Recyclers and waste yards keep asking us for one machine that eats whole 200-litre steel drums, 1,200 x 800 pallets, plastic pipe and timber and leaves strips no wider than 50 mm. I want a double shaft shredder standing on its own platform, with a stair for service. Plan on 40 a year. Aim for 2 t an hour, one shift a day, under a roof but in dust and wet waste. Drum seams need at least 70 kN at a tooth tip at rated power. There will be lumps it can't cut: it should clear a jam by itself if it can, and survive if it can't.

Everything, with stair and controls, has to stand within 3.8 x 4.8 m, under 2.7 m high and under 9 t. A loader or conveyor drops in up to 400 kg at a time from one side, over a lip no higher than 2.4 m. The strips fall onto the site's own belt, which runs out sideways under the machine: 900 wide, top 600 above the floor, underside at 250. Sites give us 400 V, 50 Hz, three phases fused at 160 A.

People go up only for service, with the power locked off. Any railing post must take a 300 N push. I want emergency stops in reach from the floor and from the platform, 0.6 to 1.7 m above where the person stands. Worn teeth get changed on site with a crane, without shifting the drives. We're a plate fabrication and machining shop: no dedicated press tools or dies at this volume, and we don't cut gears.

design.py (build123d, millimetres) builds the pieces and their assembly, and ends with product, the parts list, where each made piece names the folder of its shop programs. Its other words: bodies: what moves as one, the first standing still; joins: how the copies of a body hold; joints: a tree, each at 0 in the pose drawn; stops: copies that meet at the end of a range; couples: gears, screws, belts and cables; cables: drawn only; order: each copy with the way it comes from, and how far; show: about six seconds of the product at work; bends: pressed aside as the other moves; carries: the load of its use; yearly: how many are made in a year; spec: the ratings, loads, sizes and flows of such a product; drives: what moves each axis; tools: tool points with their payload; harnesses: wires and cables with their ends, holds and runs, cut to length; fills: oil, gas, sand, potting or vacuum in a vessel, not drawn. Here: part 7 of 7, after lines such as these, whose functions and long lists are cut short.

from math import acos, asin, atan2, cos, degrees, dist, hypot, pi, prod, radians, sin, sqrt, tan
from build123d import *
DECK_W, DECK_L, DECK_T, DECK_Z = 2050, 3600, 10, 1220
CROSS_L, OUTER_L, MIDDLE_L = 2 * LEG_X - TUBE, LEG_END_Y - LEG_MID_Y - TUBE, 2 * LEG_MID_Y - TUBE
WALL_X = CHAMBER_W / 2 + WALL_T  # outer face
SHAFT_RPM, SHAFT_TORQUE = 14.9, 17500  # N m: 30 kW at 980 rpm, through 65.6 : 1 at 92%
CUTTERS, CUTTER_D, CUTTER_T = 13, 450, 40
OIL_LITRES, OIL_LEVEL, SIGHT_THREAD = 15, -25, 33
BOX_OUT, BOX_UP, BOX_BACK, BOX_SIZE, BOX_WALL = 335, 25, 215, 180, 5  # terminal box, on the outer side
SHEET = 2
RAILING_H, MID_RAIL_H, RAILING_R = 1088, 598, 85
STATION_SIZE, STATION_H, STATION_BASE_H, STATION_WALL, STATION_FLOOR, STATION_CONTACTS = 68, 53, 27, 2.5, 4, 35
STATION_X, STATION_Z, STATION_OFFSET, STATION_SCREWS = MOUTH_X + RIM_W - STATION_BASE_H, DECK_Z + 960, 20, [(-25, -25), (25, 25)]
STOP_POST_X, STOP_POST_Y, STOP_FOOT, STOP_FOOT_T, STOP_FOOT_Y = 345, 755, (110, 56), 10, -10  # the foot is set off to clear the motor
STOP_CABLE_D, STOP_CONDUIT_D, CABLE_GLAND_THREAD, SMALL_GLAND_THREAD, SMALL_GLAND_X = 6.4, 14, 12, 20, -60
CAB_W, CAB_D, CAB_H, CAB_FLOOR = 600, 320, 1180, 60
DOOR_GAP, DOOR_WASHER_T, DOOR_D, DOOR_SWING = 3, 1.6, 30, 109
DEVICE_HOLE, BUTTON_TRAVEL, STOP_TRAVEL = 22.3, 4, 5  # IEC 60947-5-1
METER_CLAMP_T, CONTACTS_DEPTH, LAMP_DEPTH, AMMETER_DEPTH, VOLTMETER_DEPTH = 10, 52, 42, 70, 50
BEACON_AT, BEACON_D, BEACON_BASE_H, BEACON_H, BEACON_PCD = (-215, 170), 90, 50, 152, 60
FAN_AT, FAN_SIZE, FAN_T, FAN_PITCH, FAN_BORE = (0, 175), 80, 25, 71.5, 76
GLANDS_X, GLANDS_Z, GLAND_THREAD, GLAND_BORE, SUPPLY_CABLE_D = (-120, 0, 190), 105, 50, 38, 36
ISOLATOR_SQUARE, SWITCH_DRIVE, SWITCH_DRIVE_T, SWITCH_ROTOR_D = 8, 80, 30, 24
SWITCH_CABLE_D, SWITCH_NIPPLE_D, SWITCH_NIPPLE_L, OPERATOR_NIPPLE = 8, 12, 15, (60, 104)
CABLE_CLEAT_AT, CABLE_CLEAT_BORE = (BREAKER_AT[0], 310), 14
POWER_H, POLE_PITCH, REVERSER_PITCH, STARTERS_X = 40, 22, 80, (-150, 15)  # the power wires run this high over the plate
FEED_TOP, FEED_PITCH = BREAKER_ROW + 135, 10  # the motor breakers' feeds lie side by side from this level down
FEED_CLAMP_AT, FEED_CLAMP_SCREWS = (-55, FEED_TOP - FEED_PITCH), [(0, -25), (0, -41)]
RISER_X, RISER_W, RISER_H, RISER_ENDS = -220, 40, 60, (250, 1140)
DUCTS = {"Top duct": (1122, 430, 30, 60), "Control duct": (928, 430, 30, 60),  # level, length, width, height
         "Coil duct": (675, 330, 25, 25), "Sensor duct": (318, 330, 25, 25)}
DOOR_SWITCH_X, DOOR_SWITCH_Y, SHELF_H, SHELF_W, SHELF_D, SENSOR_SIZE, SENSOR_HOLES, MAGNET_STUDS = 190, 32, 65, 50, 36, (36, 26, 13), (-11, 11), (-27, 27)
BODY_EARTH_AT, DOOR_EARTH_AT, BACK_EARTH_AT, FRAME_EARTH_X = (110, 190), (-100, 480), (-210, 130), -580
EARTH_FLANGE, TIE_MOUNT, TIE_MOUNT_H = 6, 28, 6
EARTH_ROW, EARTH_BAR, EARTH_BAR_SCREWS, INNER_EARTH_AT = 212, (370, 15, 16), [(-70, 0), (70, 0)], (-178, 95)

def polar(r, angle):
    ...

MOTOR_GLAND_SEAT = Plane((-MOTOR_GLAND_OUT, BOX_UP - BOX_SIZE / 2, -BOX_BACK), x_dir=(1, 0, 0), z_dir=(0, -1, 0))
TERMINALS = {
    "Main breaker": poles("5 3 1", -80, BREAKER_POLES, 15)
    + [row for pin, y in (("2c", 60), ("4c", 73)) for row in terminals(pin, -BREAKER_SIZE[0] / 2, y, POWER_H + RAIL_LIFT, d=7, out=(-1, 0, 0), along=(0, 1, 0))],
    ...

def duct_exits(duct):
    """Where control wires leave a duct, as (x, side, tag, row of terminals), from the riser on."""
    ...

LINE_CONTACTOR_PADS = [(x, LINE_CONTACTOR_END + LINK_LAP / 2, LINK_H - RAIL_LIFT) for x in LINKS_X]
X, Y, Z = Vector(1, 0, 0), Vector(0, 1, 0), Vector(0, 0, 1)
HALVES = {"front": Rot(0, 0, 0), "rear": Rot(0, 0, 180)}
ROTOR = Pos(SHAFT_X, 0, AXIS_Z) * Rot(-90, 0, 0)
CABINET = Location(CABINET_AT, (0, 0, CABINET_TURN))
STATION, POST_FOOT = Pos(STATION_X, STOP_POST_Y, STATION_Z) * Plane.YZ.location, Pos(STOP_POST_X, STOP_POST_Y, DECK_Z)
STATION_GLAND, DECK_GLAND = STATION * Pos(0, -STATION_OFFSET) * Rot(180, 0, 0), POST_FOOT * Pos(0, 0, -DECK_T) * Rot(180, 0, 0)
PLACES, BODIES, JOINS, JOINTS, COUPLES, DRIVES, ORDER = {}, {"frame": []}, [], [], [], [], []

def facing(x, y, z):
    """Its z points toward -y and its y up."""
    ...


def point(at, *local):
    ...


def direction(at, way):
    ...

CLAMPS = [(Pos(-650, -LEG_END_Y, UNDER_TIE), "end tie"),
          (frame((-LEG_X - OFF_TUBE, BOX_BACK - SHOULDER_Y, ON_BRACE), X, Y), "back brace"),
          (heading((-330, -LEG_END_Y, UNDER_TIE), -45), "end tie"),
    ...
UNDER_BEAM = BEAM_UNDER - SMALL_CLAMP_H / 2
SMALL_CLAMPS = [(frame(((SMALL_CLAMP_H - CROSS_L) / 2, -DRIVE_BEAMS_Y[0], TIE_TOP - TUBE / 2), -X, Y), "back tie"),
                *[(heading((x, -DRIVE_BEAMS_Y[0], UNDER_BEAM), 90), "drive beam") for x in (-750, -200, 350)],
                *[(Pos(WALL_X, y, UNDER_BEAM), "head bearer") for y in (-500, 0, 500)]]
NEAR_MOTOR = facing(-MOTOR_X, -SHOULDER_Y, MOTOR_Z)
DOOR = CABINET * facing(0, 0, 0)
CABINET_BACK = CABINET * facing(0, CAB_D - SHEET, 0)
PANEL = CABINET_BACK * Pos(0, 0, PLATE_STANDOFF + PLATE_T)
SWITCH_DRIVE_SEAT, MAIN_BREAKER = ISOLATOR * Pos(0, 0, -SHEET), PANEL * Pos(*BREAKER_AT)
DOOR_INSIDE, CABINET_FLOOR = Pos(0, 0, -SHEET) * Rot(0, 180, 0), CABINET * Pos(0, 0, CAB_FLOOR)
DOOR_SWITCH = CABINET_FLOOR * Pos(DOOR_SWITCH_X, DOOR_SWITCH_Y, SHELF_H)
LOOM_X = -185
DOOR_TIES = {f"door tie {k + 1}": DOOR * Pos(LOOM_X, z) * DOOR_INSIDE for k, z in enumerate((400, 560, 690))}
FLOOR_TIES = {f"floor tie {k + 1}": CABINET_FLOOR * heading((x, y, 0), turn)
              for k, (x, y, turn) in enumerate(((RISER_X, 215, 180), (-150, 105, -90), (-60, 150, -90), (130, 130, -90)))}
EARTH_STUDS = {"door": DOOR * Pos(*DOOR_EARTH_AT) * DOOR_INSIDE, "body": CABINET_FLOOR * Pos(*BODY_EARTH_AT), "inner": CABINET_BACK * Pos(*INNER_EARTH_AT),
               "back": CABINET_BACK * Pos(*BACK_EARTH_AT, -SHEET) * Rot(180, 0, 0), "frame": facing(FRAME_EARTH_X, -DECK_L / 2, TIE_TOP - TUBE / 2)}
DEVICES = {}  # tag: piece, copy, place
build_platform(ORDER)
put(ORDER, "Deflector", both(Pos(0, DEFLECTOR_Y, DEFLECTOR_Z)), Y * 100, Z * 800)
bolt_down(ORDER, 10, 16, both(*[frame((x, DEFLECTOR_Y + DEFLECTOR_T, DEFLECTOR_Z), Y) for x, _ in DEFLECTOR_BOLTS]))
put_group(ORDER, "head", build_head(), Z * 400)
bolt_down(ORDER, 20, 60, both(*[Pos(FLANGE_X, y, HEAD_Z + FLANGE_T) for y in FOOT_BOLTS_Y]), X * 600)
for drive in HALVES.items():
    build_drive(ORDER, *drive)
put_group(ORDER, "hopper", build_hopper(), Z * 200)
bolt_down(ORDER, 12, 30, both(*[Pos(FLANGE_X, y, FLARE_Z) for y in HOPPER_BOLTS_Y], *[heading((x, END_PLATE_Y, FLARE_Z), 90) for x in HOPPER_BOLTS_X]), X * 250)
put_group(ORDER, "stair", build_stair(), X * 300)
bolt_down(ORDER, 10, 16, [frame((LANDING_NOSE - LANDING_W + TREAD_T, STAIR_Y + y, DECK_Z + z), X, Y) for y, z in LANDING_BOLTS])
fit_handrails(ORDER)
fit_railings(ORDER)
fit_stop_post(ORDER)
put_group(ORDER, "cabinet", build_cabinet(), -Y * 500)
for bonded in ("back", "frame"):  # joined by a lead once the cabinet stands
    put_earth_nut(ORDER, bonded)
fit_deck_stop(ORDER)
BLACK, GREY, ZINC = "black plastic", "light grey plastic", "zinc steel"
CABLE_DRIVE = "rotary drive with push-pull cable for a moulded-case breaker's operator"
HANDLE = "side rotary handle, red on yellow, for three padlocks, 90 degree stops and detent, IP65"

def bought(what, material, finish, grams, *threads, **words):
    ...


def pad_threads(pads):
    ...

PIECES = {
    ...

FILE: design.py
    "Switch drive rotor": bought(CABLE_DRIVE, "zinc", ZINC, 65),
    "Main switch plate": bought(HANDLE, "PA6", "yellow plastic", 80),
    "Main switch handle": bought(HANDLE, "PA6", "#e03028 plastic", 75),
    "Motor breaker": bought("circuit breaker 3-pole D80 400 V", "PA6-GF30", GREY, 620),
    "Control breaker": bought("circuit breaker 2-pole D4 400 V", "PA6-GF30", GREY, 240),
    "Power supply": bought("rail power supply 400 V to 24 V 5 A 120 W", "aluminium 5052-H32", "aluminium", 432),
    "Reversing contactor": bought("reversing contactor assembly 3-pole 95 A 400 V, interlocked, with links and two mirror contacts, coils 230 V AC 245 / 26 VA",
                                  "PA6-GF30", GREY, 4300),
    "Line contactor": bought("contactor 3-pole 140 A AC-3 400 V, with bar terminals, double cable clamps and a mirror contact, coil 230 V AC 350 / 22 VA",
                             "PA6-GF30", GREY, 2000, *pad_threads(LINE_CONTACTOR_PADS)),
    "Control transformer": bought("control transformer 400 V to 230 V 250 VA, 800 VA short-time, with secondary fuse T 1.25 A", "electrical steel M400-50A",
                                  "black paint", 3700),
    "Relay module": bought("coupling relay module, five relays, coils 24 V DC 10 mA, contacts 250 V 3 A AC-15 with varistors", "PA6", GREY, 190),
    "Overload relay": bought("thermal overload relay 45 to 63 A 400 V", "PA6-GF30", GREY, 560),
    "Current transformer": bought("current transformer 100/5 A, window 14", "PA6", BLACK, 140),
    "Controller": bought("PLC module 24 V 14 in 10 out", "PC", "dark grey plastic", 415),
    "Safety relay": bought("safety relay 24 V, two channels, three contacts 250 V 5 A AC-15", "PA6", "yellow plastic", 350),
    "Current relay": bought("current monitoring relay 0.5 to 5 A, 24 V", "PA6", GREY, 140),
    "Thermistor relay": bought("thermistor motor protection relay 24 V", "PA6", GREY, 130),
    "Power terminal": bought("feed-through terminal block 35 mm2 125 A", "PA6", GREY, 41),
    "Earth bar": bought(f"earth terminal bar 15 x 16, {EARTH_BAR[0]} long, 5 x 35 mm2 and 5 x 4 mm2", "brass CW617N", "brass", 700),
    "Control terminal": bought("feed-through terminal block 2.5 mm2 24 A", "PA6", GREY, 7),
}



HARNESSES, TERMINATIONS = [], {"ferrule": 5, "ring M8": 11}
PHASES = {"U": "brown", "V": "black", "W": "grey"}
MOTOR_AMPS = 59
ON_THE_BENCH = f"End stop-{len(PLACES['End stop'])}"  # the plate is wired before it goes into the cabinet


def on_panel(x, z, h):
    return point(PANEL, x, z, h)


def harness(name, **words):
    HARNESSES.append({"name": name, "ends": {}, "holds": {}, "runs": [], "wires": [], **words})
    return HARNESSES[-1]


def end_at(loom, terminal):
    """Gives the loom an end on the row that holds this terminal, such as "KS.13", and returns the end's name."""
    tag, pin = terminal.split(".")
    if tag in loom["ends"]:
        return tag
    name, copy, at = DEVICES[tag]
    row = next(row for row in TERMINALS[name] if pin in row["pins"])
    end = f"{tag}_{next(iter(row['pins']))}"
    loom["ends"][end] = {"on": copy, "by": "ferrule", "at": point(at, *row["at"]), "out": direction(at, row["out"]), "row": direction(at, row["along"]),
                         "pins": {pin: point(at, *place) for pin, place in row["pins"].items()}}
    return end


def earth_lug(loom, tag, out):
    _, copy, at = DEVICES[tag]
    loom["ends"][tag] = {"on": copy, "by": "ring M8", "at": point(at, 0, 0, EARTH_FLANGE), "out": direction(at, out), "row": direction(at, Z)}
    return tag


def hold(loom, name, at, place, along, **kind):
    loom["holds"][name] = {"at": point(at, *place), "along": direction(at, along), **kind}
    return name


def run(loom, start, *way, bend=7, slack=0, **words):
    """Leads wires from an end or hold past corners of this radius to another, and works out their free length."""
    nodes, (*corners, stop) = {**loom["ends"], **loom["holds"]}, way
    line = [Vector(*at) for at in (nodes[start]["at"], *corners, nodes[stop]["at"])]
    legs = [b - a for a, b in zip(line, line[1:])]
    turns = [radians(a.get_angle(b)) for a, b in zip(legs, legs[1:])]
    length = sum(leg.length for leg in legs) - sum(bend * (2 * tan(turn / 2) - turn) for turn in turns) + slack
    length -= sum(TERMINATIONS.get(nodes[node].get("by"), 0) for node in (start, stop))
    loom["runs"].append({"via": [start, round(length + 0.5), *corners, stop], **({} if slack else {"dressed": True}), **words})
    return stop


def wire(loom, net, size, amps, *chains):
    """One wire between each two terminals of a chain."""
    for chain in chains:
        pins = [f"{end_at(loom, terminal)}.{terminal.split('.')[1]}" for terminal in chain.split()]
        loom["wires"] += [[net, a, b, size, amps] for a, b in zip(pins, pins[1:])]


def panel_place(terminal):
    tag, pin = terminal.split(".")
    name, _, at = DEVICES[tag]
    return point(PANEL.inverse() * at, *next(row["pins"][pin] for row in TERMINALS[name] if pin in row["pins"]))


def link(loom, net, size, amps, start, *way, bend=20, **words):
    """A single wire with a way of its own."""
    wire(loom, net, size, amps, f"{start} {way[-1]}")
    run(loom, end_at(loom, start), *way[:-1], end_at(loom, way[-1]), bend=bend, **words)


def cable_entry(loom, x, gland, **jacket):
    """Wires come through this gland and part just inside it, where a cable's jacket ends."""
    loom["ends" if jacket else "holds"]["fork"] = {"at": point(CABINET_BACK, x, GLANDS_Z, 20), "along": direction(CABINET_BACK, Z), **jacket}
    hold(loom, "gland", CABINET_BACK, (x, GLANDS_Z, -20), -Z, by=gland)
    loom["runs"].append(["fork", 40, "gland"])


def core_way(gland_x, terminal, bow=55):
    x, _, h = panel_place(terminal)
    return on_panel(gland_x, GLANDS_Z, bow), on_panel(x, GLANDS_Z + 75, h)


def wire_supply():
    loom = harness("Supply", after=ON_THE_BENCH)
    cable_entry(loom, GLANDS_X[2], "Supply gland-1", by="strip")
    loom["ends"]["mains"] = {"by": "open", "at": point(CABINET_BACK, GLANDS_X[2], GLANDS_Z, -120), "out": direction(CABINET_BACK, Z)}
    loom["runs"].append(["gland", 100, "mains"])
    cores = [[f"L{k + 1}", str(k + 1), str(k + 1), colour, 2 * MOTOR_AMPS] for k, colour in enumerate(PHASES.values())]
    # The cable is the installer's 3 x 70 + 35, and is drawn only to just outside the gland
    loom["cables"] = [{"kind": "4x70 cable", "d": SUPPLY_CABLE_D, "from": "mains", "to": "fork", "cores": cores + [["PE", "4", "4", "green-yellow 35 mm2", 0]]}]
    for (net, core, _, colour, amps), pole in zip(cores, ("Q.1", "Q.3", "Q.5")):
        wire(loom, net, f"70 mm2 {colour}", amps, f"fork.{core} {pole}")
        cleat = hold(loom, f"cleat {net}", PANEL, (panel_place(pole)[0], CABLE_CLEAT_AT[1], POWER_H), Y, by="Cable cleat-1")
        run(loom, "fork", *core_way(GLANDS_X[2], pole), cleat, bend=28, cover="sleeve")
        run(loom, cleat, end_at(loom, pole))
    link(loom, "PE", "35 mm2 green-yellow", 0, "fork.4", *core_way(GLANDS_X[2], "XE.supply", bow=70), "XE.supply", bend=28, slack=45)  # the earth core lets go last

def wire_earths():
    loom, (x, _, h) = harness("Cabinet earth", after=ON_THE_BENCH), panel_place("XE.body")
    link(loom, "PE", "16 mm2 green-yellow", 0, "XE.body", on_panel(x, CAB_FLOOR + 12, h), f"{earth_lug(loom, 'body', Y)}.1")
    loom["ends"]["body"]["after"] = "@switchgear"
    loom, (x, _, h) = harness("Back earth", after=ON_THE_BENCH), panel_place("XE.back")
    corners = on_panel(x, EARTH_ROW - 30, h), point(EARTH_STUDS["inner"], 0, 45, EARTH_FLANGE + 4)
    link(loom, "PE", "16 mm2 green-yellow", 0, "XE.back", *corners, f"{earth_lug(loom, 'inner', Y)}.1")
    loom = harness("Platform bond", after="@cabinet")
    lugs = earth_lug(loom, "back", Y), earth_lug(loom, "frame", X)
    wire(loom, "PE", "16 mm2 green-yellow", 0, "back.1 frame.1")
    run(loom, lugs[0], point(CABINET_BACK, BACK_EARTH_AT[0], 10, -30), [FRAME_EARTH_X + 90, -DECK_L / 2 - 50, 10], point(EARTH_STUDS["frame"], 80, 0, 10),
        lugs[1], bend=50, slack=10)


def wire_starter(k, drive):
    """From the line contactor through motor breaker, contactors, current transformer and overload relay to the terminals."""
    for n, (phase, colour) in enumerate(PHASES.items()):
        top, bottom, size = 2 * n + 1, 2 * n + 2, f"25 mm2 {colour}"
        loom, feed, level = harness(f"Feed {drive} {phase}", after=ON_THE_BENCH), (f"KM.{bottom}{'ab'[k]}", f"Q{drive}.{top}"), FEED_TOP - FEED_PITCH * n
        wire(loom, f"3L{n + 1}", size, MOTOR_AMPS, " ".join(feed))
        start, corners = end_at(loom, feed[0]), [on_panel(x, level, h) for x, _, h in map(panel_place, feed)]
        if STARTERS_X[k] < FEED_CLAMP_AT[0]:
            clamp = hold(loom, "clamp", PANEL, (FEED_CLAMP_AT[0], level, POWER_H), -X, by="Feed clamp-1")
            start = run(loom, start, corners.pop(0), on_panel(0, level, POWER_H), clamp, bend=20)
        else:  # over the other starter's feeds
            (*_, over), (x, z, h) = map(panel_place, feed)
            corners[1:] = on_panel(x, level, over), on_panel(x, z + 20, h)
        run(loom, start, *corners, end_at(loom, feed[1]), bend=20)
        stages = (f"Q{drive}.{bottom}", f"K{drive}.{top}"), (f"K{drive}.{bottom}", f"F{drive}.{top}"), (f"F{drive}.{bottom}", f"X{drive}{phase}.1")
        for stage, ends in enumerate(stages, 1):
            link(harness(f"Link {drive} {phase}{stage}", after=ON_THE_BENCH), f"{drive}{phase}{stage}", size, MOTOR_AMPS, *ends)


def wire_motor(k, drive, which, way):
    """Single cores from the terminals through a gland, in flexible conduit along this way, to the motor's terminal box."""
    loom, motor = harness(f"{which.capitalize()} motor"), HALVES[which] * NEAR_MOTOR
    seat = motor * MOTOR_GLAND_SEAT.location
    cable_entry(loom, GLANDS_X[k], f"Conduit gland-{k + 3}")
    loom["ends"]["motor"] = {"on": f"Motor housing-{k + 1}", "by": "ferrule", "at": point(seat, 0, 0, 45 - BOX_SIZE), "out": direction(seat, Z),
                             "row": direction(motor, Z), "pitch": 16}
    hold(loom, "box", seat, (0, 0, 18), -Z, by=f"Conduit gland-{k + 1}")
    for n, (at, _) in enumerate(CLAMPS):
        if f"clamp {n + 1}" in way:
            hold(loom, f"clamp {n + 1}", at, (0, 0, 0), Y, by=f"Conduit clamp-{n + 1}")
    loom["runs"] += [{"via": ["gland", *way, "box"], "cover": "conduit 28"}, ["box", 148, "motor"]]
    cores = [(f"{drive}{phase}3", phase, colour, 25, MOTOR_AMPS) for phase, colour in PHASES.items()] + [("PE", "E", "green-yellow", 25, 0)]
    cores += [(f"{drive}T{n}", f"T{n}", "white", 1.5, 0.01) for n in (1, 2)]
    for n, (net, terminal, colour, mm2, amps) in enumerate(cores, 1):
        start, bow = (f"XE.{drive}", 38) if net == "PE" else (f"X{drive}{terminal}.2", 55)
        wire(loom, net, f"{mm2} mm2 {colour}", amps, f"{start} motor.{n}")
        run(loom, "fork", *core_way(GLANDS_X[k], start, bow), end_at(loom, start), bend=20)


def wire_deck_stop(way):
    """A cable for both channels: in flexible conduit along this way over the floor and on under the beams, then up inside the stop post."""
    loom, nets = harness("Deck stop", after="@cabinet"), {"STOP1C": "brown", "STOP1D": "white", "STOP2C": "black", "STOP2D": "grey"}
    cable_entry(loom, SMALL_GLAND_X, "Small gland-2", by="strip")
    loom["ends"]["station"] = {"on": "Station lid-1", "by": "ferrule", "at": point(STATION_GLAND, 0, 0, -STATION_CONTACTS), "out": direction(STATION, -Z),
                               "row": direction(STATION, X), "pitch": 5}
    hold(loom, "foot", DECK_GLAND, (0, 0, 12), -Z, by="Small gland-1")
    hold(loom, "top", STATION_GLAND, (0, 0, 12), -Z, by="Cable gland-1")
    clamps = [hold(loom, f"clamp {n}", at, (0, 0, 0), Y, by=f"Small conduit clamp-{n}") for n, (at, _) in enumerate(SMALL_CLAMPS, 1)]
    loom["runs"].append({"via": ["gland", *way, clamps[0]], "cover": "conduit 10"})
    x, y, _ = point(SMALL_CLAMPS[0][0])
    corners = {clamps[0]: [[x, y, UNDER_BEAM]], clamps[3]: [[WALL_X, y, UNDER_BEAM]],
               clamps[-1]: [[WALL_X, MIDDLE_L / 2, UNDER_BEAM], [STOP_POST_X, STOP_POST_Y, UNDER_BEAM]]}
    for start, stop in zip(clamps, clamps[1:] + ["foot"]):
        run(loom, start, *corners.get(start, []), stop, bend=70, slack=2, cover="conduit 10")
    knee = facing(STOP_POST_X + RAILING_R, STOP_POST_Y, STATION_Z - STATION_OFFSET - RAILING_R)
    run(loom, "foot", *[point(knee, *polar(RAILING_R, angle)) for angle in (180, 150, 120, 90)], "top", bend=RAILING_R, dressed=False)
    run(loom, "top", "station", dressed=False)
    cores = [[net, str(n), str(n), colour, 0.05] for n, (net, colour) in enumerate(nets.items(), 1)]
    loom["cables"] = [{"kind": "4x0.75 cable", "d": STOP_CABLE_D, "from": "fork", "to": "station", "cores": cores}]
    for net, n, _, colour, amps in cores:
        link(loom, net, f"0.75 mm2 {colour}", amps, f"fork.{n}", *core_way(SMALL_GLAND_X, f"XD{n}.2", bow=20), f"XD{n}.2", bend=7)


def lay_panel_loom(loom):
    """Up the riser and along the four ducts, with a breakout for each row of terminals."""
    last, lead = hold(loom, "riser", PANEL, (RISER_X, RISER_ENDS[0] + 20, RISER_H / 2), Y), 14
    for duct, (z, _, _, height) in reversed(DUCTS.items()):
        last = node = run(loom, last, hold(loom, duct, PANEL, (RISER_X, z - 25, RISER_H / 2), Y), **{"in": "Riser duct-1"})
        turn, exits, reached = [on_panel(RISER_X, z, height / 2)], duct_exits(duct), RISER_X
        for x, _, tag, row in exits:
            if reached + lead < x < exits[-1][0]:
                node = run(loom, node, *turn, hold(loom, f"{duct} {x:.0f}", PANEL, (x - lead, z, height / 2), X), **({} if turn else {"in": f"{duct}-1"}))
                turn, reached = [], x
            terminal = f"{tag}.{next(iter(row['pins']))}"
            sideways = [on_panel(x, *panel_place(terminal)[1:])] * row["out"][0]
            run(loom, node, on_panel(x, z, height / 2), *sideways, end_at(loom, terminal))
    return last


def lay_roof_loom(loom, last):
    """From the riser's top to fan and beacon."""
    roof, drop = CABINET * Pos(0, 0, CAB_H - SHEET), 22
    loom["ends"]["beacon"] = {"on": "Beacon base-1", "by": "screw", "at": point(roof, *BEACON_AT, SHEET), "out": direction(roof, -Z), "pitch": 3}
    loom["ends"]["fan"] = {"on": "Fan-1", "by": "lead", "at": point(roof, FAN_AT[0] - FAN_SIZE / 2, FAN_AT[1] + 25, -drop), "out": direction(roof, -X)}
    fork = run(loom, last, on_panel(RISER_X, CAB_H - drop, RISER_H / 2), hold(loom, "roof", roof, (RISER_X, FAN_AT[1] + 55, -drop), -Y))
    run(loom, fork, point(roof, *BEACON_AT, -drop), "beacon")
    run(loom, fork, point(roof, RISER_X, FAN_AT[1] + 25, -drop), "fan")


def lay_door_loom(loom):
    """From the riser along the floor, in a loop to the door and up it, with a branch behind each row of devices."""
    def tie(tag, r):
        return hold(loom, tag, DEVICES[tag][2], (0, 0, TIE_MOUNT_H + r), Y, tie=DEVICES[tag][1])

    door_ties, floor_ties = [tie(tag, 9) for tag in DOOR_TIES], [*map(tie, FLOOR_TIES, (9, 9, 3, 3))]
    lift, spiral = TIE_MOUNT_H + 9, {"cover": "spiral", "bend": 12}
    run(loom, "riser", on_panel(RISER_X, CAB_FLOOR + lift, RISER_H / 2), floor_ties[0], **spiral)
    fork = run(loom, floor_ties[0], hold(loom, "floor", CABINET_FLOOR, (RISER_X, 175, lift), -Y), **spiral)
    loom["ends"]["guard"] = {"on": "Door switch-1", "by": "lead", "at": point(DOOR_SWITCH, 0, SENSOR_SIZE[1] / 2, SENSOR_SIZE[2] / 2),
                             "out": direction(DOOR_SWITCH, Y)}
    run(loom, fork, point(CABINET_FLOOR, RISER_X, 150, lift), floor_ties[2])
    run(loom, *floor_ties[2:])
    run(loom, floor_ties[3], point(CABINET_FLOOR, DOOR_SWITCH_X, 130, lift), point(DOOR_SWITCH, 0, 60, SENSOR_SIZE[2] / 2), "guard")
    run(loom, fork, point(CABINET_FLOOR, RISER_X, 105, lift), floor_ties[1], **spiral)
    run(loom, floor_ties[1], point(CABINET_FLOOR, -60, 105, 60), point(DOOR, -120, 280, -60), door_ties[0], slack=50, **spiral)
    depth, behind = -SHEET - lift, -AMMETER_DEPTH - 25
    fork = run(loom, door_ties[0], hold(loom, "door earth", DOOR, (LOOM_X, DOOR_EARTH_AT[1] - 30, depth), Y), **spiral)
    run(loom, fork, point(DOOR, LOOM_X, DOOR_EARTH_AT[1], depth), earth_lug(loom, "door", X))
    last = run(loom, run(loom, fork, door_ties[1], **spiral), door_ties[2], **spiral)
    places = sorted((point(DOOR.inverse() * at)[1::-1], tag, name)
                    for tag, (name, _, at) in DEVICES.items() if TERMINALS.get(name, [{}])[0].get("out") == (0, 0, -1))
    for z in sorted({z for (z, _), *_ in places}):
        last = node = run(loom, last, hold(loom, f"door {z:.0f}", DOOR, (LOOM_X, z - 45, depth), Y), **spiral)
        turn = [point(DOOR, LOOM_X, z - 20, depth), point(DOOR, LOOM_X, z, behind)]
        for (_, x), tag, name in [place for place in places if place[0][0] == z]:
            node, turn = run(loom, node, *turn, hold(loom, f"at {tag}", DOOR, (x - 22, z, behind), X), cover="ties"), []
            run(loom, node, point(DOOR, x, z, behind), end_at(loom, f"{tag}.{next(iter(TERMINALS[name][0]['pins']))}"))


def wire_controls():
    for n in (1, 2):
        feed = f"Q.{2 * n}c", f"QC.{2 * n - 1}"
        (_, z, h), (x, *_) = map(panel_place, feed)
        link(harness(f"Control feed {n}", after=ON_THE_BENCH), f"1L{n}", "10 mm2 black", 1, feed[0], on_panel(x, z, h), feed[1], bend=25, cover="sleeve")
    loom, signal, supply, zero = harness("Control", after=ON_THE_BENCH), "0.5 mm2 blue", "0.75 mm2 blue", "0.75 mm2 white"
    top = lay_panel_loom(loom)
    on_plate = {*loom["ends"], *loom["holds"]}
    lay_roof_loom(loom, top)
    lay_door_loom(loom)
    for name, node in (loom["ends"] | loom["holds"]).items():
        if name not in on_plate and node.keys() & {"on", "tie"}:
            node["after"] = "@switchgear"
    for n in (1, 2):
        wire(loom, f"2L{n}", "1.5 mm2 black", 1, f"TC.L{n} G.L{n} QC.{2 * n} PV.{n}")
    wire(loom, "PE", "2.5 mm2 green-yellow", 0, "G.PE XE.1", "door.1 XE.2", "TC.PE XE.4", "TC.E XE.5")
    wire(loom, "0V>PE", "0.75 mm2 green-yellow", 0, "XM.6 XE.3")
    wire(loom, "+24V", supply, 2, "G.P XP.7")
    wire(loom, "+24V", supply, 0.5, "XP.1 A.L", "XP.2 KIF.A1 KIR.A1 KTF.A1 KTR.A1", "XP.3 fan.1", "XP.4 KS.33", "XP.5 KS.A1", "XP.9 A.2L",
         "XP.10 KIF.11 KIR.11 KTF.11 KTR.11", "XP.11 FF.95 FR.95", "XP.12 stop.21 front_reverse.13 rear_reverse.13 reset.21 start.13 HP.X1 PR.P PF.P")
    wire(loom, "0V", zero, 2, "G.M XM.7")
    wire(loom, "0V", zero, 0.5, "XM.1 A.M", "XM.2 A.1M", "XM.3 KIF.A2 KIR.A2 KTF.A2 KTR.A2", "XM.4 fan.2", "XM.5 beacon.2", "XM.8 KS.A2", "XM.9 KA.M",
         "XM.10 HR.X2 HF.X2 HA.X2 HP.X2 PR.M PF.M")
    signals = {"STOP1A": "KS.S11 emergency_stop.11", "STOP1B": "emergency_stop.12 guard.1", "STOP1C": "guard.2 XD1.1", "STOP1D": "XD2.1 KS.S12",
               "STOP2A": "KS.S21 emergency_stop.21", "STOP2B": "emergency_stop.22 guard.3", "STOP2C": "guard.4 XD3.1", "STOP2D": "XD4.1 KS.S22",
               "RESET1": "KS.S33 reset.13", "RESET2": "reset.14 KF.21F", "RESET3": "KF.22F KR.21F", "RESET4": "KR.22F KF.21R", "RESET5": "KF.22R KR.21R",
               "RESET6": "KR.22R KM.21", "RESET7": "KM.22 KS.S34",
               "START": "start.14 A.I1", "STOP": "stop.22 A.I2", "CLEAR": "reset.22 A.I3", "ALARM": "A.Q7 HA.X1", "BEACON": "A.Q8 beacon.1"}
    signals |= {"READY": "A.1L KS.34 A.3L A.I4", "LINE ON": "A.Q9 KA.I5"}
    coils = {"230V": "KS.13 TC.L KS.23", "230N": "TC.N KF.A2 KR.A2 KM.A2", "COILS1": "KS.14 KA.C1", "COILS2": "KS.24 KA.C2", "LINE": "KA.5 KM.A1"}
    for k, (drive, which) in enumerate(zip("FR", HALVES)):
        inputs = {"BACK": f"{which}_reverse.14", "JAM": f"KI{drive}.14", "HOT": f"KT{drive}.14", "TRIP": f"F{drive}.96"}
        signals |= {f"{drive}{net}": f"{contact} A.I{5 + 4 * k + n}" for n, (net, contact) in enumerate(inputs.items())}
        signals |= {f"{drive}RUNS": f"A.Q{5 + k} H{drive}.X1", **{f"{drive}T{n}": f"X{drive}T{n}.1 KT{drive}.T{n}" for n in (1, 2)}}
        for n, coil in enumerate(("AF", "AR"), 2 * k + 1):
            signals[f"{drive}{coil} ON"], coils[drive + coil] = f"A.Q{n} KA.I{n}", f"KA.{n} K{drive}.{coil}"
        for n, chain in enumerate((f"T{drive}.S1 KI{drive}.B1", f"KI{drive}.B2 P{drive}.S1", f"P{drive}.S2 T{drive}.S2")):
            wire(loom, f"{drive}I{n + 1}", "1.5 mm2 red", MOTOR_AMPS / 20, chain)
    for net, chain in coils.items():
        wire(loom, net, "0.75 mm2 red", 0.35, chain)
    for net, chain in signals.items():
        wire(loom, net, signal, 0.05, chain)


# Supply: 3 x 400 V 50 Hz with earth, 118 A, 3 x 70 + 35 mm2 through the third gland to the main breaker Q (160 A) and the earth bar XE.
# Q is the main switch, and is padlocked at its handle beside the door; the door opens only with its key. Three copper bars lead on to the line contactor KM.
# Each motor, 59 A, 25 mm2 from KM: breaker QF or QR, reversing contactors K, current transformer T on one phase, overload relay F, terminals X,
# and single cores in a conduit that also carries the thermistor pair to the relay KT.
# Control, 24 V 5 A from the power supply G, its 0 V earthed; its breaker QC hangs on Q by two sleeved wires of 10 mm2, a hand long.
# G carries 1.3 A and no contactor. Their coils take 230 V from the transformer TC (on QC; fused, one end earthed at E): 74 VA holding, and at most
# 512 VA as two pull in together.
# The emergency stops on the door and on the deck (by the terminals XD) and the door switch each open both channels of the safety relay KS.
# Through the coupling relays KA, one contact of KS feeds the four reversing coils and another the coil of KM, so two contactors in series cut each motor.
# The third feeds those outputs of the controller A that work KA.
# KS resets only while the mirror contacts show all five contactors open.
# Inputs of A: start, stop, reset, a reverse button for each shaft, and for each motor the jam relay KI, KT and F.
# Outputs of A: the five relays KA, 10 mA each, the lamps HF and HR (running) and HA (alarm), and the beacon. KM closes first at a start, and opens last at each stop or trip.
# The lamp HP and the fan are on with the supply.
# Settings: F 59 A. KI 75 A (22 kNm) for 0.3 s, not heeded for the first 0.6 s of a start; A then stops both shafts, backs them off, and stops with
# the alarm after the third jam in a minute. In a hard jam the torque limiter slips for those 0.3 s, and the motor draws 88 A.
# The transformers T drive KI and the ammeters PF and PR; the voltmeter PV lies behind QC.
# Motors, cabinet, back, door, G and TC each have their own wire to XE, and the platform is bonded to the back.
wire_supply()
wire_earths()
for starter in enumerate("FR"):
    wire_starter(*starter)
wire_motor(0, "F", "front", [1045, [-250, -2280, 70], [-560, -2050, 40], "clamp 1", 1310, [-760, -1450, 25], [-1020, -1290, 35], [-1120, -1265, 220],
                             "clamp 2", 1080, [-1105, -1265, 900], [-1095, -1265, 1190], [-940, -1265, 1340]])
wire_motor(1, "R", "rear", [820, [-200, -2170, 80], [-410, -1970, 50], "clamp 3", 521, [-130, -1650, 80], "clamp 4", 533, "clamp 5", 355, "clamp 6", 832, "clamp 7",
                            1253, "clamp 8", 2010, [910, 830, 35], [1060, 960, 45], [1100, 1080, 290], [1090, 1150, 535], [1090, 1245, 790], [1090, 1250, 1060],
                            [1052, 1250, 1245], [955, 1255, 1345]])
wire_deck_stop([1900, [-220, -2225, 20], [-470, -2010, 10], [-500, -1750, 10], [-700, -1200, 10], [-855, -1050, 15]])
wire_controls()

# It stands by its weight as delivered, and is anchored on site through the four anchor plates
# The cabinet is too narrow to stand free: before it is wired, it is anchored through its four soles. The floor's anchors aren't drawn
# The hopper is open toward the deck and the discharge is open below: the site's conveyor and fence, and a tunnel along the belt that isn't drawn yet,
# must keep people from the cutters.
product = {
    "name": "Double shaft shredder on platform",
    "yearly": 40,
    "pieces": PIECES,
    "bodies": BODIES,
    "joins": JOINS,
    "joints": JOINTS,
    "couples": COUPLES,
    "drives": DRIVES,
    "stops": [{"joint": "door", "at": DOOR_SWING, "between": ["Door-1", "Cabinet side-1"]}],
    "bends": [["Door seal-1", "Door-1"]],
    # Half of the hopper's load rests on each rotor
    "tools": [{"on": f"Shaft-{k + 1}", "at": point(half * ROTOR, 0, -CUTTER_D / 2, 0), "payload_kg": 250} for k, half in enumerate(HALVES.values())],
    "cables": [{"d": SWITCH_CABLE_D, "finish": "black rubber",
                "through": [["frame", point(SWITCH_DRIVE_SEAT, 0, -SWITCH_DRIVE / 2 - SWITCH_NIPPLE_L, -SWITCH_DRIVE_T / 2), [0, 0, -1]],
                            ["frame", point(MAIN_BREAKER, OPERATOR_NIPPLE[0], SWITCH_DRIVE / 2 + SWITCH_NIPPLE_L, OPERATOR_NIPPLE[1]), [0, 0, -1]]]}],
    "harnesses": HARNESSES,
    "order": ORDER,
    "show": [{"move": {"start": 4}, "seconds": 0.2},
             {"move": {"start": 0, "front shaft": 240, "rear shaft": 240}, "seconds": 2.7, "steady": True},
             {"move": {"front shaft": 180, "rear shaft": 180}, "seconds": 0.7},
             {"move": {"front shaft": 300, "rear shaft": 300}, "seconds": 1.35, "steady": True},
             {"move": {"emergency stop": STOP_TRAVEL, "main switch": 90, "latch": 90}, "seconds": 0.4},
             {"move": {"door": 100}, "seconds": 1}],
    "fills": [{"in": f"Reducer case-{k + 1}", "of": "mineral oil", "litres": OIL_LITRES} for k in range(2)],
    "carries": [{"on": ["Tread-2"], "newtons": 1500}, {"on": ["Walk plate-1"], "newtons": 2000}],
    "spec": {
        "grams": 7_900_000,
        "size": [3350, 4350, 2395],
        "volts": 400,
        "watts": 60000,
        "mates": [["Motor slide-1", "T-slot 18"], ["Motor pulley-1", "keyed hub 60"], ["Limiter hub-1", "keyed hub 60"], ["Door-1", "22 hole"]],
        "loads": [{"joint": f"{which} shaft", "newton_metres": SHAFT_TORQUE} for which in HALVES],
    },
}
